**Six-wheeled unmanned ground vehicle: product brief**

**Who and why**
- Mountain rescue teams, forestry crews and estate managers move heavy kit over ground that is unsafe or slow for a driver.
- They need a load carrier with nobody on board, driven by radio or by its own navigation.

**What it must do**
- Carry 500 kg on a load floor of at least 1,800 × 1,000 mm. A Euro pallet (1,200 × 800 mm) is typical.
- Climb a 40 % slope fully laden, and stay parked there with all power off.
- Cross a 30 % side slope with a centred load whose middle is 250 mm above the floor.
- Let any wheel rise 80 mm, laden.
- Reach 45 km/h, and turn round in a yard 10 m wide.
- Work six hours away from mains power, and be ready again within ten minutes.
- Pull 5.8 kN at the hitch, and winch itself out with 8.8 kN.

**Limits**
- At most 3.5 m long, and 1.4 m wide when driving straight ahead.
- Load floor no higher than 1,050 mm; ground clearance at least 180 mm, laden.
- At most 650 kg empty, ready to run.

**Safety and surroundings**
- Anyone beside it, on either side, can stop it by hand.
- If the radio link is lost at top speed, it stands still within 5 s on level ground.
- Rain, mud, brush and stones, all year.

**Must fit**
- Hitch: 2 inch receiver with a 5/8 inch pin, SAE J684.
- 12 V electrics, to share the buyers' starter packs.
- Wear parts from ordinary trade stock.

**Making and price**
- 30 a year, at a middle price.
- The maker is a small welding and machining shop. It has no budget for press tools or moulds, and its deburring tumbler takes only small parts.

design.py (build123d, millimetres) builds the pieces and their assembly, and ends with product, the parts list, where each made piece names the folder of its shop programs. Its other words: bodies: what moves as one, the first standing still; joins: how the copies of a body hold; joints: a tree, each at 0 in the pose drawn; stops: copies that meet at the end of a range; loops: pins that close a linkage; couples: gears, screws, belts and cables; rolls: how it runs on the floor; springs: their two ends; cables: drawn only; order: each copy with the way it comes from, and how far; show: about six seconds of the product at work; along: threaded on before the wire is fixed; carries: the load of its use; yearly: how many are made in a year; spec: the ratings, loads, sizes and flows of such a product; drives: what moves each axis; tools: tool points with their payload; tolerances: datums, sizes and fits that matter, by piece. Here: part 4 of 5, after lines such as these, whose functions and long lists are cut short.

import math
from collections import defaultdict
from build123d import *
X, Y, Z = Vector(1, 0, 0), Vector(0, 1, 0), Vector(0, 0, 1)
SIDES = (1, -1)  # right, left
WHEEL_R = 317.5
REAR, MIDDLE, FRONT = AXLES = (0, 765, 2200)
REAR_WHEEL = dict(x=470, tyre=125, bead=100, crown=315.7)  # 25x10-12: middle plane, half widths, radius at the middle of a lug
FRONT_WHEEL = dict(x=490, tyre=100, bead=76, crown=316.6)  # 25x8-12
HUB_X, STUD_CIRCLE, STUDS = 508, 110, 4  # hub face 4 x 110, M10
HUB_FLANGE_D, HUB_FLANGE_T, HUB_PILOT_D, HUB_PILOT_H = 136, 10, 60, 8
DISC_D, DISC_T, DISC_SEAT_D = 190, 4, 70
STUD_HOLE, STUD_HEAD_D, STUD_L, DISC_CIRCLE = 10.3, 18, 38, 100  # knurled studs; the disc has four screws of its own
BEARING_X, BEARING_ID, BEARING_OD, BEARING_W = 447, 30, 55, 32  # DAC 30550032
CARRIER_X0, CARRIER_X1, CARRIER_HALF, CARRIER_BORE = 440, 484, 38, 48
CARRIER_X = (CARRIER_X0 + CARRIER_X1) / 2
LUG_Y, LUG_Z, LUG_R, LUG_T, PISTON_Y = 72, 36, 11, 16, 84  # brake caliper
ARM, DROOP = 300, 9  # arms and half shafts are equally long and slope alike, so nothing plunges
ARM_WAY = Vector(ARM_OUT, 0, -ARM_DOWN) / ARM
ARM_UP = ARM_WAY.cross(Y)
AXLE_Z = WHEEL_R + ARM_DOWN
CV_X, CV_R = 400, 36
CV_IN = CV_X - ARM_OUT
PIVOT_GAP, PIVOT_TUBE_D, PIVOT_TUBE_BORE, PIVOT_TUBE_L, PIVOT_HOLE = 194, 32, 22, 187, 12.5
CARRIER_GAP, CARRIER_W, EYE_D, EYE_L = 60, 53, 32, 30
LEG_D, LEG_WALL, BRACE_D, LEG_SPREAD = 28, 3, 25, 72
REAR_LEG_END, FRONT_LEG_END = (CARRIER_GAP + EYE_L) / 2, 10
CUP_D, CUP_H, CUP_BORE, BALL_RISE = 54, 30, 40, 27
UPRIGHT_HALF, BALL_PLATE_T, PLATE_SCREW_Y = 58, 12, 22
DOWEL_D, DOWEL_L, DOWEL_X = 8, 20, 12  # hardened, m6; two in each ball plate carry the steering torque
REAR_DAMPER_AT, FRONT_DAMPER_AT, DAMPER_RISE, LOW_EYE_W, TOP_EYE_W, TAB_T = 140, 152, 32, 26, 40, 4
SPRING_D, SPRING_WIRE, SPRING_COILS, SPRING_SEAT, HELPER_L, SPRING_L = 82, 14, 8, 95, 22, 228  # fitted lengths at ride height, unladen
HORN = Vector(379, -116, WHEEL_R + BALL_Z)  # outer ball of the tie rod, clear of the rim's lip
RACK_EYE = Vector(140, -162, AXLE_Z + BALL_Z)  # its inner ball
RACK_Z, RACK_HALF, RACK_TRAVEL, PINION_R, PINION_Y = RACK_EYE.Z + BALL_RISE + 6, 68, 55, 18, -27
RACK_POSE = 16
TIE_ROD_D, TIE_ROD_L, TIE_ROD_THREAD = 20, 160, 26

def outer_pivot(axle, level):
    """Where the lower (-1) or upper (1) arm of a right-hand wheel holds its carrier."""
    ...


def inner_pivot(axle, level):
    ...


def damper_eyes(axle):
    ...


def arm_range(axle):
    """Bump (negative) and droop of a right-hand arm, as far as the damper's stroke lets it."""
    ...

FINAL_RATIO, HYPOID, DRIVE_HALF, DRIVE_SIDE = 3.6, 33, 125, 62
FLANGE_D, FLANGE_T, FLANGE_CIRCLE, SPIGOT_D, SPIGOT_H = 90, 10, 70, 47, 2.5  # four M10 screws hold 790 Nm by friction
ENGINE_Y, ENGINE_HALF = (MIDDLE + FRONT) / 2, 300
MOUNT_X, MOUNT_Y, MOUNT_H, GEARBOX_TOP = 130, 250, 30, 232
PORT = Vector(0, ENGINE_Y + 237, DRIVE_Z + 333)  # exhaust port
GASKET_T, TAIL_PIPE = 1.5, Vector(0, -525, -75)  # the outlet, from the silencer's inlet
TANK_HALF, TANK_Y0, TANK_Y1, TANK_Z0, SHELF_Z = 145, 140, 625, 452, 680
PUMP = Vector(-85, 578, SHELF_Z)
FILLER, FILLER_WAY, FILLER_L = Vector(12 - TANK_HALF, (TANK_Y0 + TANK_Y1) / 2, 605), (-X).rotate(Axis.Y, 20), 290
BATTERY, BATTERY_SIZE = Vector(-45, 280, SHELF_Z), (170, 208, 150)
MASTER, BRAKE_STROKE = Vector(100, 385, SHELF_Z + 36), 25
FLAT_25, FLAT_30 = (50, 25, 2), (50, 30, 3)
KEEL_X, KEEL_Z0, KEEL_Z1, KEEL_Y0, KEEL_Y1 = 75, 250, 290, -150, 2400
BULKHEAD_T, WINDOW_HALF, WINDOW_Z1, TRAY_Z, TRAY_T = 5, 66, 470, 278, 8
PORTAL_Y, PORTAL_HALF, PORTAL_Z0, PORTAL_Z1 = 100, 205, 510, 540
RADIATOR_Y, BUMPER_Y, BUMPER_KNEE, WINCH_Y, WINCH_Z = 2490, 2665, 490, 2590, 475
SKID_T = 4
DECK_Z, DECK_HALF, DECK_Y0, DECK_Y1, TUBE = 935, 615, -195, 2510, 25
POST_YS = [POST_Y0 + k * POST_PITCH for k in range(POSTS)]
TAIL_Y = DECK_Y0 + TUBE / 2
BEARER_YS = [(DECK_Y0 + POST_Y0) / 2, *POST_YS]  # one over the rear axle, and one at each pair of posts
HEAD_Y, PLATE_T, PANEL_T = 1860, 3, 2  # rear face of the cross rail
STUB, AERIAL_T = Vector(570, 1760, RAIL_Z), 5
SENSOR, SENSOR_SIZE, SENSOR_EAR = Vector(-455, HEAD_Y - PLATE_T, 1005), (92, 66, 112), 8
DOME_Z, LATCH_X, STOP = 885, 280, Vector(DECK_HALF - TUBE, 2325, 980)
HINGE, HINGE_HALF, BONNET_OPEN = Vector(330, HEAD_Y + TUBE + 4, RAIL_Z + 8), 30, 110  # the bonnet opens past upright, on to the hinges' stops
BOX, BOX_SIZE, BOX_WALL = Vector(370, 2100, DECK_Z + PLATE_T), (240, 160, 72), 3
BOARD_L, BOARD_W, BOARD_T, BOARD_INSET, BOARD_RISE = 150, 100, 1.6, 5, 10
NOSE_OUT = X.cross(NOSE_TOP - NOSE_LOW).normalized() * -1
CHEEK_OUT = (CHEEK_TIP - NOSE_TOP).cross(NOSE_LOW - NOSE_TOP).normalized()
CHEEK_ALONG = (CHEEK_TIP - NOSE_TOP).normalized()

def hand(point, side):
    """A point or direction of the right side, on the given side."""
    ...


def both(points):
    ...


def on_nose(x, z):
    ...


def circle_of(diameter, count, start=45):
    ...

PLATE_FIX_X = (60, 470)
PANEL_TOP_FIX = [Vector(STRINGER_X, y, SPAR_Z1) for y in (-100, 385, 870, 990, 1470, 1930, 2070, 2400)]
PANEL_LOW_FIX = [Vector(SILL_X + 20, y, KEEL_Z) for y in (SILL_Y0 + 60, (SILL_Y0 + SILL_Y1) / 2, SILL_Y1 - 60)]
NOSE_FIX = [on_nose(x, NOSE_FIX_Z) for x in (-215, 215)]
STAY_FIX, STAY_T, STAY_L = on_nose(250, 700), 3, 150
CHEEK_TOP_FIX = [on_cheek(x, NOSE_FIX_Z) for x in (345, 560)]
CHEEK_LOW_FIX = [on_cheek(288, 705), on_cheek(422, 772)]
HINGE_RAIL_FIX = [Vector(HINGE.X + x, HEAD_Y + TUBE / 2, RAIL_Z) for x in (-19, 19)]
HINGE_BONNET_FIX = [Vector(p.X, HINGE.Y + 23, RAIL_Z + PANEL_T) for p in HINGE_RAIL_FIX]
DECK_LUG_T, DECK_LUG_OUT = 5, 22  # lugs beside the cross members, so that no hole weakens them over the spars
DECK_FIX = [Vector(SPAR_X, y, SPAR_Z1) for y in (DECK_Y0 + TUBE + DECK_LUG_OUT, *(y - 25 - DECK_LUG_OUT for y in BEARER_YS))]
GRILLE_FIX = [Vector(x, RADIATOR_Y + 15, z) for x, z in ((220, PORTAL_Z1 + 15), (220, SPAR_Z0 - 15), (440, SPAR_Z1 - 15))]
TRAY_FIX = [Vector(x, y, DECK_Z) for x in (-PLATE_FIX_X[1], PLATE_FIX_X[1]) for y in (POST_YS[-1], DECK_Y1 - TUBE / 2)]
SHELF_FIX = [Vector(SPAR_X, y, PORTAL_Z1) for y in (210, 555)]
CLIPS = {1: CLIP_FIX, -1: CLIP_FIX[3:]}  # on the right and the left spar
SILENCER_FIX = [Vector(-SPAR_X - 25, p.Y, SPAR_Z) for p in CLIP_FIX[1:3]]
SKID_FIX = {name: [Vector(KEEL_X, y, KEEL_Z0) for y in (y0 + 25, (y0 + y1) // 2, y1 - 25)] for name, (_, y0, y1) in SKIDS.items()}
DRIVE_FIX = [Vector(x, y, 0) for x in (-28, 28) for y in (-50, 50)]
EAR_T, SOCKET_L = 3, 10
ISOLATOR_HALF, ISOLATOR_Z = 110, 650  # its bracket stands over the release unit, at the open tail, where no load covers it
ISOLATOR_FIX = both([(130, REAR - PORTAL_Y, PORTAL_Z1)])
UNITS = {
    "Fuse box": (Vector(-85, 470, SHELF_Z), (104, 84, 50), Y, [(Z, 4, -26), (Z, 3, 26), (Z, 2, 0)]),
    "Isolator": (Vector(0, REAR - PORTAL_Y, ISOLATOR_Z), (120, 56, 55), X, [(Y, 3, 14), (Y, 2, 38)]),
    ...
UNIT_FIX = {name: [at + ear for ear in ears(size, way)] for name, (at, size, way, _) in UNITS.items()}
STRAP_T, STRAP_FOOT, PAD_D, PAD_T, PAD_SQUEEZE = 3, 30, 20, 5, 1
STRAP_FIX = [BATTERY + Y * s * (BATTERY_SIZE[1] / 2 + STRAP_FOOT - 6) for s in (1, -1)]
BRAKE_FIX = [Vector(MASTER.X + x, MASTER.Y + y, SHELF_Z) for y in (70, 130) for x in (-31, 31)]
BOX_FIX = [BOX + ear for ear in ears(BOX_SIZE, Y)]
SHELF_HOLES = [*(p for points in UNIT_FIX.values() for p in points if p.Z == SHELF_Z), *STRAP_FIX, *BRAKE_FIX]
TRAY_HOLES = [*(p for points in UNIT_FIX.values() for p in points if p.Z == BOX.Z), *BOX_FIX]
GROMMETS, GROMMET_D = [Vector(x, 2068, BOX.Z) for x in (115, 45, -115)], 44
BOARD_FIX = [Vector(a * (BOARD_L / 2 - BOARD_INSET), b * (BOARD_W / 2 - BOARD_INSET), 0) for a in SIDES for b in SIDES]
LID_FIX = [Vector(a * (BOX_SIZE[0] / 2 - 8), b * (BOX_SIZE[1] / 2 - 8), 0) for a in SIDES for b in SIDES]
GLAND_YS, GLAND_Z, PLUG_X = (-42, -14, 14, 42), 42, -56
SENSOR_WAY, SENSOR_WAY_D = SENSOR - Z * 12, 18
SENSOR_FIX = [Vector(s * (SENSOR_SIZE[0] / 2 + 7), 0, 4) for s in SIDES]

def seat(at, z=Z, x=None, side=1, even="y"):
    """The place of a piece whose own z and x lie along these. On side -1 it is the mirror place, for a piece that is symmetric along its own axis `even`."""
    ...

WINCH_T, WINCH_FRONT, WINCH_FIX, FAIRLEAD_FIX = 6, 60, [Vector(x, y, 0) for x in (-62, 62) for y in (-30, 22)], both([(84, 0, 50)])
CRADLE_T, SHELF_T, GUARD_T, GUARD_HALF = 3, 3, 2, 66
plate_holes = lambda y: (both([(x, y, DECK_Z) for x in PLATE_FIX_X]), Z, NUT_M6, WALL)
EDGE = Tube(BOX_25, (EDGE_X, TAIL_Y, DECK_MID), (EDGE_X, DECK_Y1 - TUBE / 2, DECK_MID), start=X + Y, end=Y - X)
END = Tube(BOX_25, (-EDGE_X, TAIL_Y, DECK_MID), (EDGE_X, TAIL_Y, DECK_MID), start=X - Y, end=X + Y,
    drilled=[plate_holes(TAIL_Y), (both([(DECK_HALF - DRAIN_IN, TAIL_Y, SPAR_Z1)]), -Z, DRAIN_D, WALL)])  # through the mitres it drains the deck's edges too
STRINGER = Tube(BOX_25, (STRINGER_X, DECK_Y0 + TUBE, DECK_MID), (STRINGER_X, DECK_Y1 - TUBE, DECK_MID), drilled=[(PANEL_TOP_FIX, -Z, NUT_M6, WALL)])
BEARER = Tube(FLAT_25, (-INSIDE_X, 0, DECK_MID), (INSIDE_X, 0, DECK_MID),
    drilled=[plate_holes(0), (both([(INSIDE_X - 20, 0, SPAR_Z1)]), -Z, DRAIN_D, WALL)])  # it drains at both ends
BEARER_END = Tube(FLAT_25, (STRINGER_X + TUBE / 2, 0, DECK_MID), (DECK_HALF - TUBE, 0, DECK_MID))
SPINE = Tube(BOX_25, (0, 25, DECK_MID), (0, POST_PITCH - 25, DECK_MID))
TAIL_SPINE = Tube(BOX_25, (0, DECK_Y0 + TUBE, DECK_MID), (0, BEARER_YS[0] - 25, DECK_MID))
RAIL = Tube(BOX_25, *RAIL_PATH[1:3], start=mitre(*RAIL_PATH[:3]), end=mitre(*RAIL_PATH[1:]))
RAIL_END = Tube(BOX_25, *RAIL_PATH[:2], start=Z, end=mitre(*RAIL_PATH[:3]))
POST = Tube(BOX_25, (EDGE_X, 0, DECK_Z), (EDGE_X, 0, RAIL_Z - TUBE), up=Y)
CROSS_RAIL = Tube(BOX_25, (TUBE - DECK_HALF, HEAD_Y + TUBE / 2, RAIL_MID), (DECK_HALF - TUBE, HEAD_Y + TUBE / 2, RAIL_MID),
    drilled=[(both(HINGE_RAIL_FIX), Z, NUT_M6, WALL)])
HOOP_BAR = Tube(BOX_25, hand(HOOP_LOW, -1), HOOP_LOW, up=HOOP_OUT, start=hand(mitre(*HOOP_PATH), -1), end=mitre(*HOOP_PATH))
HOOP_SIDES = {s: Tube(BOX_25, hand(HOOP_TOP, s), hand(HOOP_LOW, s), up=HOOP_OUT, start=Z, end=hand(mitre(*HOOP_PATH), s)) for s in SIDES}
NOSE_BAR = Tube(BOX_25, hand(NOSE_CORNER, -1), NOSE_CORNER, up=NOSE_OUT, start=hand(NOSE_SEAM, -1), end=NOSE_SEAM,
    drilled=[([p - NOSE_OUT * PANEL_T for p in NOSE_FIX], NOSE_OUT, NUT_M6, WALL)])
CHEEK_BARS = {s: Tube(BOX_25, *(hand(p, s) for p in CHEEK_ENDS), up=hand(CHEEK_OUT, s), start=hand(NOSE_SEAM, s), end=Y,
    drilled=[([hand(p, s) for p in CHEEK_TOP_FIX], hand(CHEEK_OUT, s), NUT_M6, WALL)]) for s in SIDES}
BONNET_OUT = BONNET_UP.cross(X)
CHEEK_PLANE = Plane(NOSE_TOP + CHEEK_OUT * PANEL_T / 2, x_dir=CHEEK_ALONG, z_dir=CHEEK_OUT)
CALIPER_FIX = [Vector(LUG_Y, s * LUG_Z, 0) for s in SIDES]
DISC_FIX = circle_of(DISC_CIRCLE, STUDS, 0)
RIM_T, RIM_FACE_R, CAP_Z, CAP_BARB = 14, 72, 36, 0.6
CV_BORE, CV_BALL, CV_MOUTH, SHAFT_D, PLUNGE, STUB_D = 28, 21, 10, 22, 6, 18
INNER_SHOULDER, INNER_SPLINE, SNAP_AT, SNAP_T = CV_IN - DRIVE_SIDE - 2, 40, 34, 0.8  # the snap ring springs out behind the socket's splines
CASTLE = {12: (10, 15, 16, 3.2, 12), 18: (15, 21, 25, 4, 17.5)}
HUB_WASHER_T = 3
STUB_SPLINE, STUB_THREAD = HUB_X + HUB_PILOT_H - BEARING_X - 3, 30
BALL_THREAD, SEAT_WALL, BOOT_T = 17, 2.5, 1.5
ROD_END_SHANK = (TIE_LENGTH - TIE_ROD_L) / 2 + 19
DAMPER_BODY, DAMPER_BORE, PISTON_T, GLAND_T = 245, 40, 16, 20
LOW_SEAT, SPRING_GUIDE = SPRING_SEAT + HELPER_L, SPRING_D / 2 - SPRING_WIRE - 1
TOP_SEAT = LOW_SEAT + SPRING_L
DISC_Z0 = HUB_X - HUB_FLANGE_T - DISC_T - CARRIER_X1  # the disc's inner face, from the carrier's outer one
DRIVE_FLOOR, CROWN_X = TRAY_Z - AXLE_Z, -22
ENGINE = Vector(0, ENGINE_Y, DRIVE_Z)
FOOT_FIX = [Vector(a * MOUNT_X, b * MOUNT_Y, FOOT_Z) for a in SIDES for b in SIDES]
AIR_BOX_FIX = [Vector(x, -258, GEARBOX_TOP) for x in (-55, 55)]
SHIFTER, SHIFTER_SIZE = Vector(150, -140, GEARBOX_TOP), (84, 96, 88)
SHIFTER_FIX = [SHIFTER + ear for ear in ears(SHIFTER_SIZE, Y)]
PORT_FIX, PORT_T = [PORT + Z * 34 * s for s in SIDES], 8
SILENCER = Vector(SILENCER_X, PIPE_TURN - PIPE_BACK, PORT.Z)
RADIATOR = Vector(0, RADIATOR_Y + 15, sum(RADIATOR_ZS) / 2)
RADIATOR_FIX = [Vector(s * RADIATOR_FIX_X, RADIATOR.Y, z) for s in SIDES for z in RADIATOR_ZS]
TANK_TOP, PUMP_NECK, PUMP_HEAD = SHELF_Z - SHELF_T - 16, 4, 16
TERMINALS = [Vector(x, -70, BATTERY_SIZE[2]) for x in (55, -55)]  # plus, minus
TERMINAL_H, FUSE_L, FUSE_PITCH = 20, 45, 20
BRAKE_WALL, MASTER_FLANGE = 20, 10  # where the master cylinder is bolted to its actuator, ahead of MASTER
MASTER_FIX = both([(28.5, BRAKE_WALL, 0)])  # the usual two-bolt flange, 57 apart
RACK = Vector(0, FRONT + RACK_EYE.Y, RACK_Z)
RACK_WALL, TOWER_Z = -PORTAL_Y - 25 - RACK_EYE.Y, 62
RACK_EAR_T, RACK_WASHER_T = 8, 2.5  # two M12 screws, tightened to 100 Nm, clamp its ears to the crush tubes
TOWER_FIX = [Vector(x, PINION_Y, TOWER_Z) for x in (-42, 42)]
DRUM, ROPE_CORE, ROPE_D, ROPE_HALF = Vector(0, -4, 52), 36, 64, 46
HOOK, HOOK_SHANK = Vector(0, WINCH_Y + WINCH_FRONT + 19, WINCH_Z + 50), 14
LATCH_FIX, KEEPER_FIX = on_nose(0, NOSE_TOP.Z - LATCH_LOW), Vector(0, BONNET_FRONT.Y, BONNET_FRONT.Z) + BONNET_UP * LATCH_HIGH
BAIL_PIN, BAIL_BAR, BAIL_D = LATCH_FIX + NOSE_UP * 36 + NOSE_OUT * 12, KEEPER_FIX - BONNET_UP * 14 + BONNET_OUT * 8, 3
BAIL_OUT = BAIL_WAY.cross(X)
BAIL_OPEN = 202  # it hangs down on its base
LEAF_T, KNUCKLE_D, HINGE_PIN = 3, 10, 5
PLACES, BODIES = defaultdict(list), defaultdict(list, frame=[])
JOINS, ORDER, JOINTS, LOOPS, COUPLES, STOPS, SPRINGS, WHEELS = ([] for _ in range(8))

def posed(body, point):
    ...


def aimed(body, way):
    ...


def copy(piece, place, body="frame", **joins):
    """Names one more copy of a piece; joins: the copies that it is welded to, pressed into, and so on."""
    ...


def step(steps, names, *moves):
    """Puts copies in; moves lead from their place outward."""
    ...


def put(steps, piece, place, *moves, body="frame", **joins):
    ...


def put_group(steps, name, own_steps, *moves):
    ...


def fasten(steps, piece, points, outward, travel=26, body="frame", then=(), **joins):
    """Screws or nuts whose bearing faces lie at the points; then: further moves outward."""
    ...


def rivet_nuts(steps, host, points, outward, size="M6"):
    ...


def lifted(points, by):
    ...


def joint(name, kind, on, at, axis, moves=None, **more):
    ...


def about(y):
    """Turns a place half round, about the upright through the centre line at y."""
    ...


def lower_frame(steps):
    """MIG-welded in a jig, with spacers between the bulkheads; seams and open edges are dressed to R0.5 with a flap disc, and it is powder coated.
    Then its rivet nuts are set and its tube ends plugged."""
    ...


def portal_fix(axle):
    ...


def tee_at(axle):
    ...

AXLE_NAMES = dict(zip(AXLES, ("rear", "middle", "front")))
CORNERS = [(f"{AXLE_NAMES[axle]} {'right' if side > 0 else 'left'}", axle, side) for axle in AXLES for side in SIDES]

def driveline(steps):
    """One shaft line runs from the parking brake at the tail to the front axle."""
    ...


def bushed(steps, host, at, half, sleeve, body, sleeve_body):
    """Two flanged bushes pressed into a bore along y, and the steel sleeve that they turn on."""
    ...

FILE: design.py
def bolted(steps, bolt, nut, at, half, way, body, then=()):
    fasten(steps, bolt, [at + way * half], way, 2 * half + 28, body, then)
    fasten(steps, nut, [at - way * half], -way, 28, body)


def castle_nut(steps, d, at, outward, body, travel=20, then=()):
    """A castle nut with its split pin, which goes in from behind."""
    put(steps, f"Castle nut M{d}", seat(at, outward, Y), outward * travel, *then, body=body)
    put(steps, f"Split pin for M{d}", seat(at, outward, Y), -Y * 2.2 * d, body=body)

def wishbone(axle, level, side, body, knuckle):
    """The steps that weld one arm and press its bushes and ball joint in."""
    steps, steered, pivot = [], axle == FRONT, inner_pivot(axle, level)
    kind, end, brace_at = ("Front", FRONT_LEG_END, FRONT_DAMPER_AT) if steered else ("Tandem", REAR_LEG_END, REAR_DAMPER_AT)
    along, up, tip = hand(ARM_WAY, side), hand(ARM_UP, side), hand(outer_pivot(axle, level), side)
    root = hand(pivot, side)
    tube = put(steps, "Pivot tube", seat(root, Y), body=body)
    legs, brace, ways = [], [], {k: along * ARM - Y * k * (LEG_SPREAD - end) for k in SIDES}
    for k, way in ways.items():
        legs.append(put(steps, kind + " leg", seat(root + Y * k * LEG_SPREAD, up * k * side, way), Y * k * 50, body=body, weld=[tube, *brace]))
        if (level > 0 or not steered) and not brace:
            brace.append(put(steps, kind + " arm brace", seat(root + along * brace_at, up * side, Y), -Y * 30, body=body, weld=legs))
    for leg, k in zip(legs, SIDES) if level > 0 else ():
        put(steps, "Damper tab", seat(root + along * brace_at + Y * k * (LOW_EYE_W + TAB_T) / 2, along.cross(up), along), up * 30, body=body, weld=brace)
        put(steps, kind + " leg rib", seat(root + Y * k * LEG_SPREAD, up.cross(ways[k]), ways[k]), -up * 30, body=body, weld=leg)
    if level > 0 and not steered:
        put(steps, "Brace rib", seat(root + along * brace_at, up.cross(Y), Y), -up * 30, body=body, weld=brace)
    if steered:
        cup = put(steps, "Ball cup", seat(tip, up), along * 40, body=body, weld=legs)
        socket = copy("Ball socket", seat(tip, up * level), body, press=cup)
        step(steps, [socket, *(copy(piece, seat(tip, Z * level, Y), knuckle) for piece in ("Ball stud", "Ball boot"))], -up * level * 45)
        put(steps, "Ball circlip", seat(tip + up * level * CUP_H / 2, up * level), up * level * 12, body=body, snap=socket)
    else:
        for leg, k in zip(legs, SIDES):
            put(steps, "Arm eye", seat(tip + Y * k * end, Y), along * 40, body=body, weld=leg)
    bushed(steps, tube, root, PIVOT_TUBE_L / 2, "Long sleeve", body, "frame")
    return steps


def wheel_end(name, axle, side):
    """The steps that build a carrier with its bearing, hub, disc and caliper."""
    steps, hub_steps, body, wheel, out = [], [], name + " carrier", name + " wheel", X * side
    on_axle = lambda x: seat((x, axle, WHEEL_R), X, Y, side)
    points = lambda own, x: [(on_axle(x) * Pos(p)).position for p in own]
    holder = put(steps, "Front knuckle" if axle == FRONT else "Tandem carrier", on_axle(CARRIER_X0), body=body)
    inner = copy("Bearing inner ring", on_axle(BEARING_X), wheel)
    step(steps, [copy("Bearing outer ring", on_axle(BEARING_X), body, press=holder), inner], aimed(body, out * 50))
    put(steps, "Circlip", on_axle(BEARING_X + BEARING_W), out * 20, body=body, snap=holder)
    hub = put(hub_steps, "Hub", on_axle(HUB_X), body=wheel)
    fasten(hub_steps, "Wheel stud", points(circle_of(STUD_CIRCLE, STUDS), HUB_X - HUB_FLANGE_T), -out, 50, wheel, press=hub)
    put(hub_steps, "Brake disc", on_axle(HUB_X - HUB_FLANGE_T), -out * 60, body=wheel)
    fasten(hub_steps, "Button screw M8x12", points(DISC_FIX, HUB_X - HUB_FLANGE_T - DISC_T), -out, 20, wheel)
    put_group(steps, name + " hub", hub_steps, aimed(body, out * 60))
    put(steps, "Caliper", on_axle(CARRIER_X1), Y * 70, body=body)
    fasten(steps, "Screw M8x25", points(CALIPER_FIX, CARRIER_X1 - LUG_T), -out, 30, body)
    return steps, holder


def half_shaft(steps, name, axle, side):
    """Slides into the hub from behind; its inner end snaps into the final drive, and plunges to take up the weldments' scatter."""
    inner, outer, up = hand((CV_IN, axle, AXLE_Z), side), hand((CV_X, axle, WHEEL_R), side), hand(ARM_UP, side)
    out, drive, wheel = X * side, name + " clutch" if axle == FRONT else AXLE_NAMES[axle] + " axle", name + " wheel"
    parts = [copy("Inner joint", seat(inner, -out, Y), drive), copy("Joint cage", seat(inner, outer - inner, Y), name + " inner cage"),
             copy("Half shaft", seat(inner, outer - inner, Y), name + " half shaft"), copy("Joint cage", seat(outer, outer - inner, Y), name + " outer cage"),
             copy("Outer joint", seat(outer, out, Y), wheel)]
    own = []
    step(own, parts)
    put(own, "Snap ring", seat(inner - out * (INNER_SHOULDER + SNAP_AT), -out, Y), -out * 12, body=drive, snap=[parts[0], BODIES[drive][0]])
    put_group(steps, name + " half shaft", own, aimed(wheel, -out * 105), (inner - outer) * 1.4)
    joint(name + " inner cage", "hinge", drive, inner, Y)
    joint(name + " half shaft", "hinge", name + " inner cage", inner, up)
    joint(name + " outer cage", "hinge", name + " half shaft", outer, up)
    LOOPS.append({"between": [name + " outer cage", wheel], "at": outer, "axis": up.cross(aimed(wheel, X)).normalized()})


def damper(steps, name, axle, side):
    low, top = (hand(eye, side) for eye in damper_eyes(axle))
    way = (top - low).normalized()
    along = lambda z: seat(low + way * z, way, Y.cross(way))
    kind = "Front damper" if axle == FRONT else "Tandem damper"
    body, stem = copy(kind + " body", along(0), name + " damper"), copy(kind + " rod", along(0), name + " damper rod")
    spring, own = copy(kind + " spring", along(LOW_SEAT), name + " damper"), []
    step(own, [body, stem, spring, copy(kind + " helper spring", along(SPRING_SEAT), name + " damper")])
    put(own, "Low eye sleeve", seat(low, Y), Y * 30, body=name + " upper arm")
    put(own, "Top eye sleeve", seat(top, Y), Y * 45)
    put_group(steps, name + " damper", own, X * side * 300)
    bolted(steps, "Bolt M10x50", "Lock nut M10", low, LOW_EYE_W / 2 + TAB_T, -Y, name + " upper arm")
    bolted(steps, "Bolt M10x65", "Lock nut M10", top, 20 + TAB_T, -Y, "frame", [Z * 200] if axle == FRONT else [-Y * 10, -Z * 200, Y * 45, -top.X * X, -Y * 45, Z * 400])
    joint(name + " damper", "hinge", name + " upper arm", low, Y)
    joint(name + " damper rod", "slide", name + " damper", low + way * DAMPER_BODY, way)
    LOOPS.append({"between": [name + " damper rod", "frame"], "at": top, "axis": Y})
    SPRINGS.append({"copy": spring, "from": [name + " damper", low + way * LOW_SEAT], "to": [name + " damper rod", low + way * TOP_SEAT]})
    STOPS.extend({"joint": name + " suspension", "at": end, "between": [body, stem]} for end in arm_range(axle))


def corner(steps, name, axle, side):
    """One wheel's half shaft, double wishbones, carrier and damper."""
    out, along, carrier_body = X * side, hand(ARM_WAY, side), name + " carrier"
    arms = {-1: name + " lower arm", 1: name + " upper arm"}
    root, tip = ({level: hand(pivot(axle, level), side) for level in arms} for pivot in (inner_pivot, outer_pivot))
    # The wheel's load holds the arm against its spring; it droops only where the ground falls away.
    joint(name + " suspension", "hinge", "frame", root[-1], Y * side, arms[-1], range=arm_range(axle), holds_by="load")
    joint(arms[1], "hinge", "frame", root[1], Y * side)
    if axle == FRONT:
        joint(carrier_body, "ball", arms[-1], tip[-1], (tip[1] - tip[-1]).normalized())
        LOOPS.append({"between": [arms[1], carrier_body], "at": tip[1], "axis": Z, "type": "ball"})
    else:
        joint(carrier_body, "hinge", arms[-1], tip[-1], Y)
        LOOPS.append({"between": [arms[1], carrier_body], "at": tip[1], "axis": Y})
    joint(name + " wheel", "hinge", carrier_body, posed(carrier_body, hand((HUB_X, axle, WHEEL_R), side)), aimed(carrier_body, -X))
    end_steps, holder = wheel_end(name, axle, side)
    for level, arm in arms.items():
        arm_steps = wishbone(axle, level, side, arm, carrier_body)
        if axle == FRONT:
            up, face = Z * level, WHEEL_R + level * UPRIGHT_HALF
            fasten(end_steps, "Dowel", [hand((CARRIER_X + k * DOWEL_X, axle, face - level * DOWEL_L / 2), side) for k in SIDES], up, 20, carrier_body, press=holder)
            plate = "Ball plate" if level < 0 else "Steering plate" if side > 0 else "Left steering plate"
            put(end_steps, plate, seat((0, axle, face + level * BALL_PLATE_T / 2), up, out), up * 30, body=carrier_body)
            fasten(end_steps, "Screw M10x30", [hand((CARRIER_X, axle + k * PLATE_SCREW_Y, face + level * BALL_PLATE_T), side) for k in SIDES], up, 35, carrier_body)
            put_group(end_steps, arm, arm_steps, aimed(carrier_body, up * 50))
            castle_nut(end_steps, 12, Vector(tip[level].X, axle, face), -up, carrier_body)
        else:
            put_group(steps, arm, arm_steps, along * 420)
            bushed(end_steps, holder, tip[level], CARRIER_W / 2, "Short sleeve", carrier_body, arm)
    half_shaft(end_steps, name, axle, side)
    put_group(steps, carrier_body, end_steps, out * 60, along * 420)
    for level, arm in arms.items():
        bolted(steps, "Bolt M12x220", "Lock nut M12", root[level], PIVOT_GAP / 2 + BULKHEAD_T, -Y, "frame")
        if axle != FRONT:
            bolted(steps, "Bolt M12x140", "Lock nut M12", tip[level], CARRIER_GAP / 2 + EYE_L, -Y, arm)
    face = hand((HUB_X + HUB_PILOT_H, axle, WHEEL_R), side)
    fasten(steps, "Hub washer", [face], out, 35, name + " wheel")
    castle_nut(steps, STUB_D, face + out * HUB_WASHER_T, out, name + " wheel", 35)
    damper(steps, name, axle, side)


STRAIGHT = -RACK_POSE


def steering(steps):
    """Toe is set by turning each tie rod, whose inner thread is left-handed, and locked by its two thin nuts."""
    joint("steering", "slide", "frame", RACK, X, "rack", range=[STRAIGHT - RACK_TRAVEL, STRAIGHT + RACK_TRAVEL])
    joint("steering pinion", "hinge", "frame", RACK + Y * PINION_Y, Z)
    for name, _, side in CORNERS[-2:]:
        own, body, knuckle = [], name + " tie rod", name + " carrier"
        eye, horn = (hand(p + Y * FRONT, side) for p in (RACK_EYE, HORN))
        inner, outer = posed("rack", eye), posed(knuckle, horn)
        way = (outer - inner).normalized()
        up, middle = (Z - way * way.Z).normalized(), (inner + outer) / 2
        put(own, "Tie rod", seat(middle, way), body=body)
        for ball, end, carried_by, socket, nut in ((eye, -1, "rack", "Left-hand rod end", "Left-hand thin nut M12"), (horn, 1, knuckle, "Rod end", "Thin nut M12")):
            fasten(own, nut, [middle + way * end * TIE_ROD_L / 2], way * end, body=body)
            stud = [copy(piece, seat(ball, Z * end, Y), carried_by) for piece in ("Rod end stud", "Rod end boot")]
            step(own, [copy(socket, seat(posed(carried_by, ball), up * end, -way * end), body), *stud], way * end * 40)
        put_group(steps, body, own, aimed(knuckle, Z * 32), -Y * 130, X * side * 400)
        castle_nut(steps, 12, horn - Z * (BALL_RISE + BALL_PLATE_T), -Z, knuckle)
        joint(body, "ball", "rack", inner, way)
        LOOPS.append({"between": [body, knuckle], "at": outer, "axis": Z, "type": "ball"})
    rack, pinion = copy("Rack", Pos(RACK), "rack"), copy("Steering pinion", Pos(RACK + Y * PINION_Y), "steering pinion")
    housing = copy("Rack housing", Pos(RACK))
    step(steps, [housing, rack, pinion], Z * 32, -Y * 150, X * 600)
    fasten(steps, "Washer M12", lifted(portal_fix(FRONT), -Y * RACK_EAR_T), -Y, 5, then=[Z * 40])
    fasten(steps, "Screw M12x80", lifted(portal_fix(FRONT), -Y * (RACK_EAR_T + RACK_WASHER_T)), -Y, 85)
    fasten(steps, "Lock nut M12", lifted(portal_fix(FRONT), Y * FLAT_30[0]), Y)
    for at in both([RACK + Vector(RACK_EYE.X, 0, 6)]):
        castle_nut(steps, 12, at, Z, "rack", then=[-Y * 150, X * at.X * 4])
    tower = RACK + Vector(0, PINION_Y, TOWER_Z)
    step(steps, [copy("Steering motor", Pos(tower)), copy("Steering output", Pos(tower), "steering pinion")], Z * 23, X * 30, Z * 400)
    fasten(steps, "Screw M8x20", lifted(TOWER_FIX, RACK + Z * 8), Z)
    COUPLES.append({"follows": "steering pinion", "drive": "steering", "ratio": -180 / (math.pi * PINION_R), "between": [pinion, rack], "unit": True})
    STOPS.extend({"joint": "steering", "at": STRAIGHT + RACK_TRAVEL * side, "between": [rack, housing]} for side in SIDES)


def power_unit(steps):
    own, feet = [], lifted(FOOT_FIX, ENGINE)
    fasten(steps, "Engine mount", lifted(feet, -Z * MOUNT_H), Z)
    step(own, [copy("Engine", Pos(ENGINE)), copy("Gearbox output", Pos(ENGINE), "driveline"), copy("Range selector", Pos(ENGINE + SHIFTER), "shift")])
    put(own, "Air box", Pos(ENGINE), -Y * 60)
    step(own, [copy("Shift actuator", Pos(ENGINE + SHIFTER)), copy("Shift shaft", Pos(ENGINE + SHIFTER), "shift")], Z * 60)
    joint("shift", "hinge", "frame", ENGINE + SHIFTER, Z, range=[-40, 80])  # reverse, neutral, high and low, 40 degrees apart
    fasten(own, "Screw M6x16", lifted(AIR_BOX_FIX + SHIFTER_FIX, ENGINE + Z * EAR_T), Z)
    put_group(steps, "power unit", own, Z * 24, X * 520)
    fasten(steps, "Lock nut M8", lifted(feet, Z * 10), Z, 16)


def ancillaries(steps):
    exhaust = []
    pipe = put(exhaust, "Exhaust pipe", Pos(PORT))
    put(exhaust, "Exhaust flange", seat(PORT, Y, X), -Y * 20, weld=pipe)  # TIG
    put(exhaust, "Silencer", Pos(SILENCER), -Y * 40, weld=pipe)
    fasten(steps, "Silencer mount", SILENCER_FIX, -X)
    put(steps, "Exhaust gasket", seat(PORT - Y * GASKET_T, Y, X), Y * 20)
    put_group(steps, "exhaust", exhaust, -X * 400)
    fasten(steps, "Screw M8x20", lifted(PORT_FIX, Y * PORT_T), Y)
    fasten(steps, "Lock nut M8", lifted(SILENCER_FIX, -X * (MOUNT_H + 4)), -X)
    step(steps, [copy("Radiator", Pos(RADIATOR)), copy("Fan", seat(RADIATOR, -Y), "fan")], Y * 76, X * 500)
    fasten(steps, "Screw M6x16", lifted(RADIATOR_FIX, Y * EAR_T), Y)
    joint("fan", "hinge", "frame", RADIATOR, Y)
    for side in SIDES:
        put(steps, "Grille", seat((0, RADIATOR.Y + PANEL_T / 2, 0), -Y, X, side, "z"), Y * 40)
    fasten(steps, "Screw M6x16", lifted(both(GRILLE_FIX), Y * PANEL_T), Y)
    winch = Vector(0, WINCH_Y, WINCH_Z)
    put(steps, "Fairlead", Pos(winch + Y * WINCH_FRONT), Y * 60)
    fasten(steps, "Screw M8x25", lifted(FAIRLEAD_FIX, winch + Y * (WINCH_FRONT + 4)), Y)
    fasten(steps, "Lock nut M8", lifted(FAIRLEAD_FIX, winch + Y * (WINCH_FRONT - WINCH_T)), -Y, 20, then=[Z * 450])
    drum = copy("Winch drum", seat(winch + DRUM, X), "winch")
    step(steps, [copy("Winch", Pos(winch)), drum], Z * 450)
    steps.append({"put": [copy("Winch rope", seat(winch + DRUM, X), "winch", linked=drum)], "in_place": "wound"})
    put(steps, "Winch hook", seat(HOOK, Y, X), Y * 40)
    joint("winch", "hinge", "frame", winch + DRUM, X)
    fasten(steps, "Screw M8x20", lifted(WINCH_FIX, winch - Z * WINCH_T), -Z)


def boxed_units(steps, level):
    for name, (at, *_) in UNITS.items():
        if at.Z == level:
            put(steps, name, Pos(at), Z * 100)
            fasten(steps, "Screw M6x16", lifted(UNIT_FIX[name], Z * EAR_T), Z)


PLUS, MINUS = lifted(TERMINALS, BATTERY + Z * TERMINAL_H)


def rear_bay(steps):
    own = []
    guard = put(own, "Tank guard", Location())
    for p in SHELF_FIX:
        put(own, "Tank cradle", Pos(0, p.Y, 0), Z * 100, weld=guard)
    put_group(steps, "tank cradle", own, Z * 200)
    put(steps, "Fuel tank", Location(), Z * 480)
    own = []
    rivet_nuts(own, put(own, "Shelf", Location()), SHELF_HOLES, Z)
    put_group(steps, "shelf", own, Z * 178, X * 420)
    for side in SIDES:
        fasten(steps, "Screw M6x16", [hand(p, side) + Z * (CRADLE_T + SHELF_T) for p in SHELF_FIX], Z, then=[X * side * 500])
    put(steps, "Fuel pump", Pos(PUMP + Z * PUMP_NECK), Z * 260)
    put(steps, "Filler neck", seat(FILLER, FILLER_WAY), FILLER_WAY * 60)
    put(steps, "Battery", Pos(BATTERY), Z * 250)
    own, under = [], BATTERY + Z * (BATTERY_SIZE[2] + PAD_T - PAD_SQUEEZE)
    strap = put(own, "Battery strap", Pos(BATTERY))
    step(own, [copy("Battery pad", Pos(under + Y * 70 * end), glue=strap) for end in SIDES], -Z * 170)
    put_group(steps, "battery strap", own, Z * 250)
    fasten(steps, "Screw M6x16", lifted(STRAP_FIX, Z * STRAP_T), Z)
    put(steps, "Main fuse", Pos(PLUS), Z * 40)
    fasten(steps, "Screw M6x16", [PLUS + Z * 4], Z)
    boxed_units(steps, SHELF_Z)
    boxed_units(steps, PORTAL_Z1)
    own = []
    rivet_nuts(own, put(own, "Isolator bracket", Location()), UNIT_FIX["Isolator"], Z)
    put_group(steps, "isolator bracket", own, Z * 400)
    fasten(steps, "Screw M6x16", lifted(ISOLATOR_FIX, Z * SHELF_T), Z)
    boxed_units(steps, ISOLATOR_Z)
    brake = []
    step(brake, [copy("Master cylinder", Pos(MASTER)), copy("Master piston", Pos(MASTER), "brake")])
    step(brake, [copy("Brake actuator", Pos(MASTER)), copy("Actuator rod", Pos(MASTER), "brake")], Y * 30)
    fasten(brake, "Screw M8x25", lifted(MASTER_FIX, MASTER - Y * MASTER_FLANGE), -Y, 30)
    put_group(steps, "brake unit", brake, Z * 250)
    fasten(steps, "Screw M6x16", lifted(BRAKE_FIX, Z * EAR_T), Z)
    joint("brake", "slide", "frame", MASTER, -Y, range=[0, BRAKE_STROKE])
    for axle in AXLES:
        put(steps, "Brake cross" if axle == MIDDLE else "Brake tee", Pos(tee_at(axle)), Z * 40)
        fasten(steps, "Screw M6x16", [tee_at(axle) + Z * 4], Z, 35)
    for side, points in CLIPS.items():
        for p in points:
            put(steps, "Cable clip", seat(p, Z, X, side), -X * side * 30)
        fasten(steps, "Screw M8x12", [hand(p - X * 2, side) for p in points], -X * side)


def deck_frame():
    """The steps that weld the deck on a flat table and set its rivet nuts. Seams and open edges are dressed to R0.5 with a flap disc before it is coated."""
    steps = []
    ends = [put(steps, "Deck end", END.place())]
    stringers = [put(steps, "Stringer", STRINGER.place(side), Z * 40, weld=ends) for side in SIDES]
    ends.append(put(steps, "Deck end", about((DECK_Y0 + DECK_Y1) / 2) * END.place(), Y * 40, weld=stringers))
    bearers = [put(steps, "Bearer", BEARER.place(shift=Y * y), Z * 40, weld=stringers) for y in BEARER_YS]
    members = [ends[0], *bearers]
    spines = [("Tail spine", TAIL_SPINE.place(shift=Y * y)) for y in (0, BEARER_YS[0] - DECK_Y0)] + [("Spine", SPINE.place(shift=Y * y)) for y in POST_YS[:-1]]
    for k, (piece, place) in enumerate(spines):
        put(steps, piece, place, Z * 40, weld=members[k : k + 2])
    for member, p in zip(members, DECK_FIX):
        for side in SIDES:
            put(steps, "Deck lug", seat(hand(p, side), Z, -X if member == ends[0] else X), -Z * 20, weld=member)
    edges, rails, legs, cheeks = [], [], [], []
    for stringer, side, which in zip(stringers, SIDES, ("Right", "Left")):
        stubs = [put(steps, "Bearer end", BEARER_END.place(side, shift=Y * y), Z * 40, weld=stringer) for y in BEARER_YS]
        edge = put(steps, "Deck edge", EDGE.place(side, "z"), X * side * 40, weld=ends + stubs)
        posts = [put(steps, "Rail post", POST.place(side, shift=Y * y), Z * 40, weld=edge) for y in POST_YS]
        posts += [put(steps, "Rail end", place, Z * 40, weld=edge) for place in (RAIL_END.place(side), about((DECK_Y0 + DECK_Y1) / 2) * RAIL_END.place(-side))]
        rail = put(steps, "Rail", RAIL.place(side), Z * 40, weld=posts)
        put(steps, "Aerial tab", seat(STUB, Z, X, side), -X * side * 30, weld=rail)
        put(steps, "Bay side", seat((DECK_HALF - TUBE - PANEL_T / 2, 0, 0), X, Y, side, "z"), -X * side * 30, weld=[edge, rail])
        legs.append(put(steps, which + " hoop leg", HOOP_SIDES[side].place(), -Z * 40, weld=ends[0]))
        cheeks.append(put(steps, which + " cheek bar", CHEEK_BARS[side].place(), Y * 40, weld=ends[1]))
        edges.append(edge)
        rails.append(rail)
    cross_rail = put(steps, "Cross rail", CROSS_RAIL.place(), Z * 40, weld=rails)
    put(steps, "Hoop bar", HOOP_BAR.place(), -Y * 40, weld=legs)
    nose_bar = put(steps, "Nose bar", NOSE_BAR.place(), NOSE_OUT * 40, weld=cheeks)
    for host, y in zip(members[:-1], [TAIL_Y, *BEARER_YS]):
        rivet_nuts(steps, host, plate_holes(y)[0], Z)
    for host, y in ((bearers[-1], POST_YS[-1]), (ends[1], DECK_Y1 - TUBE / 2)):
        rivet_nuts(steps, host, [p for p in TRAY_FIX if p.Y == y], Z)
    for k, side in enumerate(SIDES):
        for host, points, outward in ((stringers, PANEL_TOP_FIX, -Z), (cheeks, CHEEK_TOP_FIX, CHEEK_OUT)):
            rivet_nuts(steps, host[k], [hand(p, side) for p in points], hand(outward, side))
    rivet_nuts(steps, nose_bar, lifted(NOSE_FIX, -NOSE_OUT * PANEL_T), NOSE_OUT)
    rivet_nuts(steps, cross_rail, both(HINGE_RAIL_FIX), Z)
    return steps


def on_panel(steps, piece, nut, at, outward, thickness, travel=45):
    """A fitting on a threaded stem, with its nut behind the panel."""
    fasten(steps, piece, [at], outward, travel)
    fasten(steps, nut, [at - outward * thickness], -outward, travel - 3)


BOARD_AT = BOX + Z * (BOX_WALL + BOARD_RISE)
GLANDS = [BOX + Vector(-BOX_SIZE[0] / 2, y, GLAND_Z) for y in GLAND_YS]


def front_bay(steps):
    for side in SIDES:
        on_panel(steps, "Stop button", "Panel nut M22", hand(STOP, side), X * side, PANEL_T)
        on_panel(steps, "Stub aerial", "Thin nut M16", hand(STUB - Z * 4, side), Z, AERIAL_T, 22)
    floor = put(steps, "Bay floor", Location(), Z * 30, Y * 700)
    fasten(steps, "Screw M6x16", lifted(TRAY_FIX, Z * PLATE_T), Z)
    rivet_nuts(steps, floor, TRAY_HOLES, Z)
    fasten(steps, "Grommet", GROMMETS, Z, snap=floor)
    boxed_units(steps, BOX.Z)
    own = []
    put(own, "Enclosure", Pos(BOX))
    fasten(own, "Gland", GLANDS, -X)
    fasten(own, "Gland nut", lifted(GLANDS, X * BOX_WALL), X, 12)
    put(own, "Control board", Pos(BOARD_AT), Z * 80)
    fasten(own, "Screw M3x8", lifted(BOARD_FIX, BOARD_AT + Z * BOARD_T), Z)
    put(own, "Enclosure lid", Pos(BOX + Z * BOX_SIZE[2]), Z * 30)
    fasten(own, "Screw M4x16", lifted(LID_FIX, BOX + Z * (BOX_SIZE[2] + 4)), Z)
    put_group(steps, "electronics box", own, Z * 120)
    fasten(steps, "Screw M6x16", lifted(BOX_FIX, Z * EAR_T), Z)


DECK_CAMERA = SENSOR + Vector(0, 7 - SENSOR_SIZE[1], 70)
WHIP = SENSOR + Vector(0, -SENSOR_SIZE[1] / 2, SENSOR_SIZE[2])
DOME = on_nose(0, DOME_Z)


def skin(steps):
    plate = put(steps, "Tread plate", Location(), X * 45, Z * 130)
    put(steps, "Right tread plate", Location(), Z * 60, -Y * 10, -X * 45, Z * 130)  # in under the aerial's tab, over the left plate
    fasten(steps, "Small grommet", [SENSOR_WAY], -Y, snap=plate)
    fasten(steps, "Screw M6x16", both([(x, y, DECK_Z + PLATE_T) for x in PLATE_FIX_X for y in (TAIL_Y, *BEARER_YS[:-1])]), Z)
    own = []
    put(own, "Sensor housing", Pos(SENSOR))
    on_panel(own, "Whip aerial", "Thin nut M8", WHIP, Z, 4, 140)
    fasten(own, "Deck camera", [DECK_CAMERA], -Y, 35)
    put(own, "Panel nut M12", seat(DECK_CAMERA + Y * 4, Y), Y * 24, -Z * 110)
    put_group(steps, "sensor head", own, -Y * 60)
    fasten(steps, "Washer M4", lifted(SENSOR_FIX, SENSOR - Y * SENSOR_EAR), -Y)
    fasten(steps, "Screw M4x20", lifted(SENSOR_FIX, SENSOR - Y * (SENSOR_EAR + 0.8)), -Y)
    fasten(steps, "Lock nut M4", lifted(SENSOR_FIX, SENSOR + Y * PLATE_T), Y, 12)
    for name, points in SKID_FIX.items():
        put(steps, name, Pos(Z * KEEL_Z0), -Z * 40)
        fasten(steps, "Screw M6x16", lifted(both(points), -Z * SKID_T), -Z)
    for side, which in zip(SIDES, ("Right", "Left")):
        for panel in (" tail panel", " panel", " front panel"):
            put(steps, which + panel, Location(), X * side * 450)
        fasten(steps, "Screw M6x16", [hand(p - Z * PANEL_T, side) for p in PANEL_TOP_FIX], -Z)
        fasten(steps, "Screw M6x16", [hand(p + X * PANEL_T, side) for p in PANEL_LOW_FIX], X * side)
    own = []
    put(own, "Nose", Location())
    on_panel(own, "Camera dome", "Panel nut M12", DOME, NOSE_OUT, PANEL_T, 20)
    put_group(steps, "nose", own, NOSE_OUT * 120)
    fasten(steps, "Screw M6x16", NOSE_FIX + both([STAY_FIX]), NOSE_OUT)
    fasten(steps, "Lock nut M6", both([STAY_FIX - NOSE_OUT * (PANEL_T + STAY_T)]), -NOSE_OUT, 16)
    for side in SIDES:
        out = hand(CHEEK_OUT, side)
        put(steps, "Cheek", seat(CHEEK_PLANE.origin, CHEEK_OUT, CHEEK_ALONG, side, "z"), out * 60)
        fasten(steps, "Screw M6x16", [hand(p, side) + out * PANEL_T for p in CHEEK_TOP_FIX + CHEEK_LOW_FIX], out)
        fasten(steps, "Lock nut M6", [hand(p, side) - out * PANEL_T for p in CHEEK_LOW_FIX], -out, 16)

def bonnet(steps):
    """Two latches free it, and it swings up and back without tools."""
    own, keepers, bails = [], [], {}
    lid = put(own, "Bonnet", Location(), body="bonnet")
    for side in SIDES:
        hinge = [copy("Hinge leaf", Pos(hand(HINGE, side)), "bonnet"), copy("Hinge base", Pos(hand(HINGE, side)))]
        step(own, hinge, Z * 20)
        STOPS.append({"joint": "bonnet", "at": BONNET_OPEN, "between": hinge})
        at = KEEPER_FIX + X * side * LATCH_X
        keepers.append(put(own, "Latch keeper", Pos(X * at.X), BONNET_OUT * 20, body="bonnet"))
        fasten(own, "Screw M4x12", [at + BONNET_OUT * 2], BONNET_OUT, body="bonnet")
        fasten(own, "Lock nut M4", [at - BONNET_OUT * PANEL_T], -BONNET_OUT, 10, "bonnet")
    fasten(own, "Screw M6x16", lifted(both(HINGE_BONNET_FIX), Z * LEAF_T), Z, body="bonnet")
    fasten(own, "Lock nut M6", lifted(both(HINGE_BONNET_FIX), -Z * PANEL_T), -Z, 16, "bonnet")
    put_group(steps, "bonnet", own, Z * 130)
    fasten(steps, "Screw M6x16", lifted(both(HINGE_RAIL_FIX), Z * LEAF_T), Z)
    for keeper, side, name in zip(keepers, SIDES, ("right latch", "left latch")):
        across_by = X * side * LATCH_X
        bail = copy("Latch bail", Pos(across_by), name)
        step(steps, [copy("Latch", Pos(across_by)), bail], BAIL_OUT * 25)
        fasten(steps, "Screw M4x12", [LATCH_FIX + across_by + NOSE_OUT * 2], NOSE_OUT)
        fasten(steps, "Lock nut M4", [LATCH_FIX + across_by - NOSE_OUT * PANEL_T], -NOSE_OUT, 10)
        joint(name, "hinge", "frame", BAIL_PIN + across_by, -X, range=[0, BAIL_OPEN], holds_by=[bail, keeper])
        bails[name] = BAIL_OPEN
    joint("bonnet", "hinge", "frame", HINGE, X, range=[0, BONNET_OPEN], after=bails, holds_by="hand")
    STOPS.append({"joint": "bonnet", "at": 0, "between": [lid, "Rail-1"]})


def wheel(steps, name, axle, side):
    kind, size = ("Front", FRONT_WHEEL) if axle == FRONT else ("Rear", REAR_WHEEL)
    body, out = name + " wheel", X * side
    on_axle = lambda x: seat((x, axle, WHEEL_R), X, Y, side)
    cast, rubber = copy(kind + " rim", on_axle(HUB_X), body), copy(kind + " tyre", seat((side * size["x"], axle, WHEEL_R), X, -Z), body)
    step(steps, [cast, rubber], aimed(body, out * 280))
    fasten(steps, "Wheel nut", [(on_axle(HUB_X + RIM_T) * Pos(p)).position for p in circle_of(STUD_CIRCLE, STUDS)], out, 70, body)
    put(steps, "Hub cap", on_axle(HUB_X + CAP_Z), out * 50, body=body, snap=cast)
    WHEELS.append([body, rubber])


lower_frame(ORDER)
driveline(ORDER)
for name, axle, side in CORNERS:
    corner(ORDER, name, axle, side)
steering(ORDER)
ancillaries(ORDER)
rear_bay(ORDER)
put_group(ORDER, "deck", deck_frame(), Z * 300)
fasten(ORDER, "Screw M8x20", lifted(both(DECK_FIX), Z * DECK_LUG_T), Z, 50)
front_bay(ORDER)
skin(ORDER)
bonnet(ORDER)
for name, axle, side in CORNERS:
    wheel(ORDER, name, axle, side)


def copies(piece, shape):
    return [place * shape for place in PLACES[piece]]


# ---------------------------------------------------------------- what each piece is
def made(names, material, finish):
    return {name: {"folder": name.lower().replace(" ", "_"), "material": material, "finish": finish} for name in names.split(", ")}


def bought(what, material, finish, grams, *threads, **more):
    return {"bought": what, "material": material, "finish": finish, "grams": grams, **({"threads": [t for group in threads for t in group]} if threads else {}), **more}


def threaded(d, points, run, male=False, pitch=None, **more):
    pitch = pitch or {3: 0.5, 4: 0.7, 6: 1, 8: 1.25, 10: 1.5, 12: 1.75, 16: 2}[d]
    return [{"male": male, "d": d, "pitch": pitch, "from": Vector(p), "to": Vector(p) + run, **more} for p in points]


def flange_threads(half, ways):
    return [t for way in ways for t in threaded(10, [(p.X, way * half, p.Y) for p in circle_of(FLANGE_CIRCLE, 4)], -Y * way * FLANGE_T)]


STEEL, ALLOY, SHEET = "mild steel S235", "aluminium", "aluminium 5052-H32"
BLACK, DECK_GREY, PANEL_GREY, PLASTIC, ZINC = "#17181b paint", "#7f8ba1 paint", "#3a4149 paint", "black plastic", "zinc steel"
HALF_SHAFT = "ATV half shaft with a fixed outer and a plunging inner constant-velocity joint, and boots"
TANDEM_DAMPER, FRONT_DAMPER = (f"coil-over damper 421 / 336 mm with lined eyes and preload collar, spring 150 N/mm, {free} free, over a helper spring"
    for free in (237, 241))
THROUGH_DRIVE = "hypoid final drive gearbox 3.6:1, through drive, spool"
FRONT_DRIVE = "hypoid final drive gearbox 3.6:1, front, with a two-way overrunning roller clutch to each half shaft, coil 12 V 10 W"
POWER_UNIT = "ATV petrol motor 493 cc 26 kW with starter, variator, two ranges and reverse, speed sensor and 600 W alternator"
RACK_SET, GEARMOTOR = "steering rack and pinion with bellows, 280 mm between eyes, 110 mm stroke", "steering servo motor 12 V 350 W 80 Nm with worm stage and absolute angle sensor"
REAR_WHEEL_SET, FRONT_WHEEL_SET = "wheel 12x8 4/110 with tyre 25x10-12", "wheel 12x6 4/110 with tyre 25x8-12"
COOLER, MASTER_SET = "fan motor 12 V 100 W on its radiator", "tandem master cylinder 19 mm with pressure sensor"
ACTUATOR = "flanged linear servo actuator 12 V 2 kN 90 mm/s with its own driver, position sensor, end switches, CAN and a stop input"
LATCH_SET, HINGE_SET = "over-centre latch with bail and keeper", f"hinge 60 mm with a stop at {BONNET_OPEN} degrees"
WHEEL_BEARING, BALL_JOINT, ROD_END = "sealed double-row wheel bearing DAC 30x55x32", "knurled press-in ball joint M12, taper 1:8, with boot", "tie rod end M12 from a right- and left-hand pair, taper 1:8, 30 degrees each way, with boot"
CASE = "die-cast enclosure 240x160x76 IP67 with gasket"
SHIFT_SERVO, WINCH_SET = "rotary servo actuator 12 V 40 W 15 Nm, CAN, sealed", "winch motor 12 V 900 W with drum and brake, for 900 kg"
STUD_THREAD = threaded(12, [Z * (1 - BALL_RISE - BALL_PLATE_T)], -Z * BALL_THREAD, male=True)
CASE_THREADS = threaded(10, lifted(DRIVE_FIX, Z * DRIVE_FLOOR), Z * 20)
stem = lambda d, length, pitch=None: threaded(d, [Vector()], -Z * length, True, pitch)
BOBBIN_THREADS = stem(8, 14) + threaded(8, [Z * MOUNT_H], Z * 22, True)

PIECES = {
    **made("Keel, Keel end, Hitch receiver, Outrigger, Sill, Portal tube, Tail portal, Rack portal, Tandem tie, Spar, Bridge, Knee brace, Bumper post, Bumper strut, Bumper tie, Radiator bar, Deck arm, Front brace", STEEL, BLACK),
    **made("Axle web, Upright, Tandem yoke, Front yoke, Tank cradle, Tank guard, Battery strap, Hitch stop, Nose stay", STEEL, BLACK),
    **made("Tandem bulkhead, Front bulkhead, Drive tray, Winch tray, Lashing eye, Ear web, Crush tube, Tail bar, Front eye", "structural steel S355", BLACK),
    **made("Deck edge, Deck end, Stringer, Bearer, Bearer end, Spine, Tail spine, Rail, Rail end, Rail post, Cross rail, Hoop bar, Right hoop leg, Left hoop leg",
        STEEL, DECK_GREY),
    **made("Nose bar, Right cheek bar, Left cheek bar, Aerial tab, Bay side, Deck lug", STEEL, DECK_GREY),
    **made("Tandem leg, Front leg, Tandem arm brace, Front arm brace, Pivot tube, Arm eye, Ball cup, Damper tab, Ball plate, Steering plate",
        "structural steel S355", BLACK),
    **made("Long sleeve, Short sleeve", "steel C45", "nickel"),
    **made("Left steering plate, Tandem leg rib, Front leg rib, Brace rib", "structural steel S355", BLACK),
    **made("Tie rod", "steel C45", BLACK),
    **made("Hub", "alloy steel 42CrMo4", BLACK),
    **made("Parking disc", "steel C45", "steel"),
    **made("Tandem carrier, Front knuckle", "aluminium 7075-T6", "black anodised aluminium"),
    **made("Brake disc", "stainless steel 420", "stainless steel"),
    **made("Exhaust pipe, Exhaust flange", "stainless steel 304", "stainless steel"),
    **made("Tread plate, Right tread plate, Nose, Cheek, Bonnet, Bay floor, Rear skid, Belly skid, Front skid", SHEET, ALLOY),
    **made("Right tail panel, Right panel, Right front panel, Left tail panel, Left panel, Left front panel", SHEET, PANEL_GREY),
    **made("Shelf, Grille, Isolator bracket", SHEET, BLACK),
    **made("Bush", "acetal (POM)", PLASTIC),
    **made("Sensor housing", "PA12", "#26262c plastic"),
    **made("Control board", "FR4", "green"),
    "Rear tyre": bought(REAR_WHEEL_SET, "rubber NR", "black rubber", 9800),
    "Rear rim": bought(REAR_WHEEL_SET, ALLOY, "#0c0c0e paint", 4400),
    "Front tyre": bought(FRONT_WHEEL_SET, "rubber NR", "black rubber", 8200),
    "Front rim": bought(FRONT_WHEEL_SET, ALLOY, "#0c0c0e paint", 3900),
    "Hub cap": bought("centre cap 60 mm", "PP", PLASTIC, 25),
    "Bearing inner ring": bought(WHEEL_BEARING, "bearing steel 100Cr6", "steel", 130),
    "Bearing outer ring": bought(WHEEL_BEARING, "bearing steel 100Cr6", "steel", 150),
    "Circlip": bought("circlip DIN 472 55x2", "spring steel", "blackened steel", 8, flexible=True),
    "Ball circlip": bought("circlip DIN 471 40x1.75", "spring steel", "blackened steel", 6, flexible=True),
    "Wheel nut": bought("serrated flange nut DIN 6923 M10", "steel", ZINC, 12, threaded(10, [Vector()], Z * 10)),
    "Wheel stud": bought(f"knurled press-in wheel stud M10x{STUD_L}, 10.9", "steel", ZINC, 31, threaded(10, [-Z * STUD_L], Z * (STUD_L - HUB_FLANGE_T), True)),
    "Hub washer": bought("hardened washer 19x34x3", "steel", ZINC, 15),
    "Castle nut M18": bought("castle nut DIN 935 M18x1.5, class 10", "steel", ZINC, 55, threaded(STUB_D, [Vector()], Z * CASTLE[STUB_D][0], pitch=1.5)),
    "Castle nut M12": bought("castle nut DIN 935 M12, class 10", "steel", ZINC, 17, threaded(12, [Vector()], Z * CASTLE[12][0])),
    "Split pin for M18": bought("split pin ISO 1234 4x32", "steel", ZINC, 3, set=True),
    "Split pin for M12": bought("split pin ISO 1234 3.2x22", "steel", ZINC, 1.5, set=True),
    "Inner joint": bought(HALF_SHAFT, "steel", "blackened steel", 620),
    "Snap ring": bought("circlip 21x0.8 for a half shaft's spline", "spring steel", "blackened steel", 0.7, flexible=True),
    "Joint cage": bought(HALF_SHAFT, "steel", "steel", 150),
    "Half shaft": bought(HALF_SHAFT, "steel", "black rubber", 1300),
    "Outer joint": bought(HALF_SHAFT, "steel", "blackened steel", 1000, threaded(STUB_D, [Z * (BEARING_X - CV_X + STUB_SPLINE)], Z * STUB_THREAD, True, 1.5)),
    "Ball socket": bought(BALL_JOINT, "steel", ZINC, 210),
    "Ball boot": bought(BALL_JOINT, "rubber NBR", "black rubber", 2),
    "Ball stud": bought(BALL_JOINT, "steel", "steel", 130, STUD_THREAD),
    "Rod end": bought(ROD_END, "steel", "blackened steel", 150, threaded(12, [X * ROD_END_SHANK], -X * 36, True)),
    "Left-hand rod end": bought(ROD_END, "steel", "blackened steel", 150, threaded(12, [X * ROD_END_SHANK], -X * 36, True, left=True)),
    "Left-hand thin nut M12": bought("left-hand thin nut DIN 439 M12 LH", "steel", ZINC, 8, threaded(12, [Vector()], Z * 6, left=True)),
    "Rod end stud": bought(ROD_END, "steel", "steel", 100, STUD_THREAD),
    "Rod end boot": bought(ROD_END, "rubber NBR", "black rubber", 2),
    "Tandem damper body": bought(TANDEM_DAMPER, "steel", BLACK, 1000),
    "Tandem damper rod": bought(TANDEM_DAMPER, "steel", "chrome", 650),
    "Tandem damper spring": bought(TANDEM_DAMPER, "spring steel", "#25262a paint", 2150),
    "Tandem damper helper spring": bought(TANDEM_DAMPER, "spring steel", "#25262a paint", 300),
    "Front damper body": bought(FRONT_DAMPER, "steel", BLACK, 1000),
    "Front damper rod": bought(FRONT_DAMPER, "steel", "chrome", 650),
    "Front damper spring": bought(FRONT_DAMPER, "spring steel", "#25262a paint", 2150),
    "Front damper helper spring": bought(FRONT_DAMPER, "spring steel", "#25262a paint", 300),
    "Low eye sleeve": bought("hardened damper eye sleeve 16x10.2, for a fork of 26", "steel", "chrome", 24),
    "Top eye sleeve": bought("hardened damper eye sleeve 16x10.2, for a fork of 40", "steel", "chrome", 37),
    "Caliper": bought("hydraulic brake caliper, 32 mm piston, with pads", ALLOY, BLACK, 750, threaded(8, CALIPER_FIX, Z * (DISC_Z0 - 1))),
    "Parking caliper": bought("spring-applied brake caliper, 9.5 kN, released by oil at 60 bar", ALLOY, "#cfc9b0 paint", 3400),
    "Release unit": bought("hydraulic brake release pump 12 V 180 W, 60 bar, with pressure switch and normally open valve", ALLOY, BLACK, 2300),
    "Tandem drive case": bought(THROUGH_DRIVE, ALLOY, BLACK, 4200, CASE_THREADS),
    "Tandem pinion shaft": bought(THROUGH_DRIVE, "steel", "steel", 1900, flange_threads(DRIVE_HALF, SIDES)),
    "Tandem crown wheel": bought(THROUGH_DRIVE, "steel", "steel", 2150),
    "Front drive case": bought(FRONT_DRIVE, ALLOY, BLACK, 4100, CASE_THREADS),
    "Front pinion shaft": bought(FRONT_DRIVE, "steel", "steel", 1300, flange_threads(DRIVE_HALF, [-1])),
    "Front crown wheel": bought(FRONT_DRIVE, "steel", "steel", 1850),
    "Clutch hub": bought(FRONT_DRIVE, "steel", "steel", 190),
    "Tandem shaft": bought("propeller shaft 515 mm, two universal joints, sliding", "steel", BLACK, 3600),
    "Engine shaft": bought("propeller shaft 292 mm, two universal joints, sliding", "steel", BLACK, 2800),
    "Engine": bought(POWER_UNIT, ALLOY, "#55575c paint", 64000, threaded(6, AIR_BOX_FIX + SHIFTER_FIX, -Z * 18),
        threaded(8, lifted(PORT_FIX, -ENGINE - Y * GASKET_T), -Y * (20 - GASKET_T))),
    "Gearbox output": bought(POWER_UNIT, "steel", "steel", 4000, flange_threads(ENGINE_HALF, SIDES)),
    "Range selector": bought(POWER_UNIT, "steel", "steel", 75),
    "Engine mount": bought("interlocked rubber bobbin 40x30 M8, 1.5 kN", "rubber NR", "black rubber", 90, BOBBIN_THREADS),
    "Silencer mount": bought("silicone exhaust bobbin 40x30 M8", "silicone", "black rubber", 80, BOBBIN_THREADS),
    "Exhaust gasket": bought("exhaust port gasket, metal with graphite facing", "stainless steel 304", "stainless steel", 15),
    "Air box": bought("air box with filter", "PP", PLASTIC, 1300),
    "Shift actuator": bought(SHIFT_SERVO, ALLOY, ALLOY, 1000),
    "Shift shaft": bought(SHIFT_SERVO, "steel", "steel", 350),
    "Silencer": bought("silencer 120x430 with spark arrester", "stainless steel 304", "stainless steel", 3600),
    "Radiator": bought(COOLER, ALLOY, "#4a4b4d paint", 4600),
    "Fan": bought(COOLER, "PA6-GF30", PLASTIC, 300),
    "Header tank": bought("coolant header tank 0.7 l with 1.1 bar cap and overflow", "PA6-GF30", "white plastic", 300),
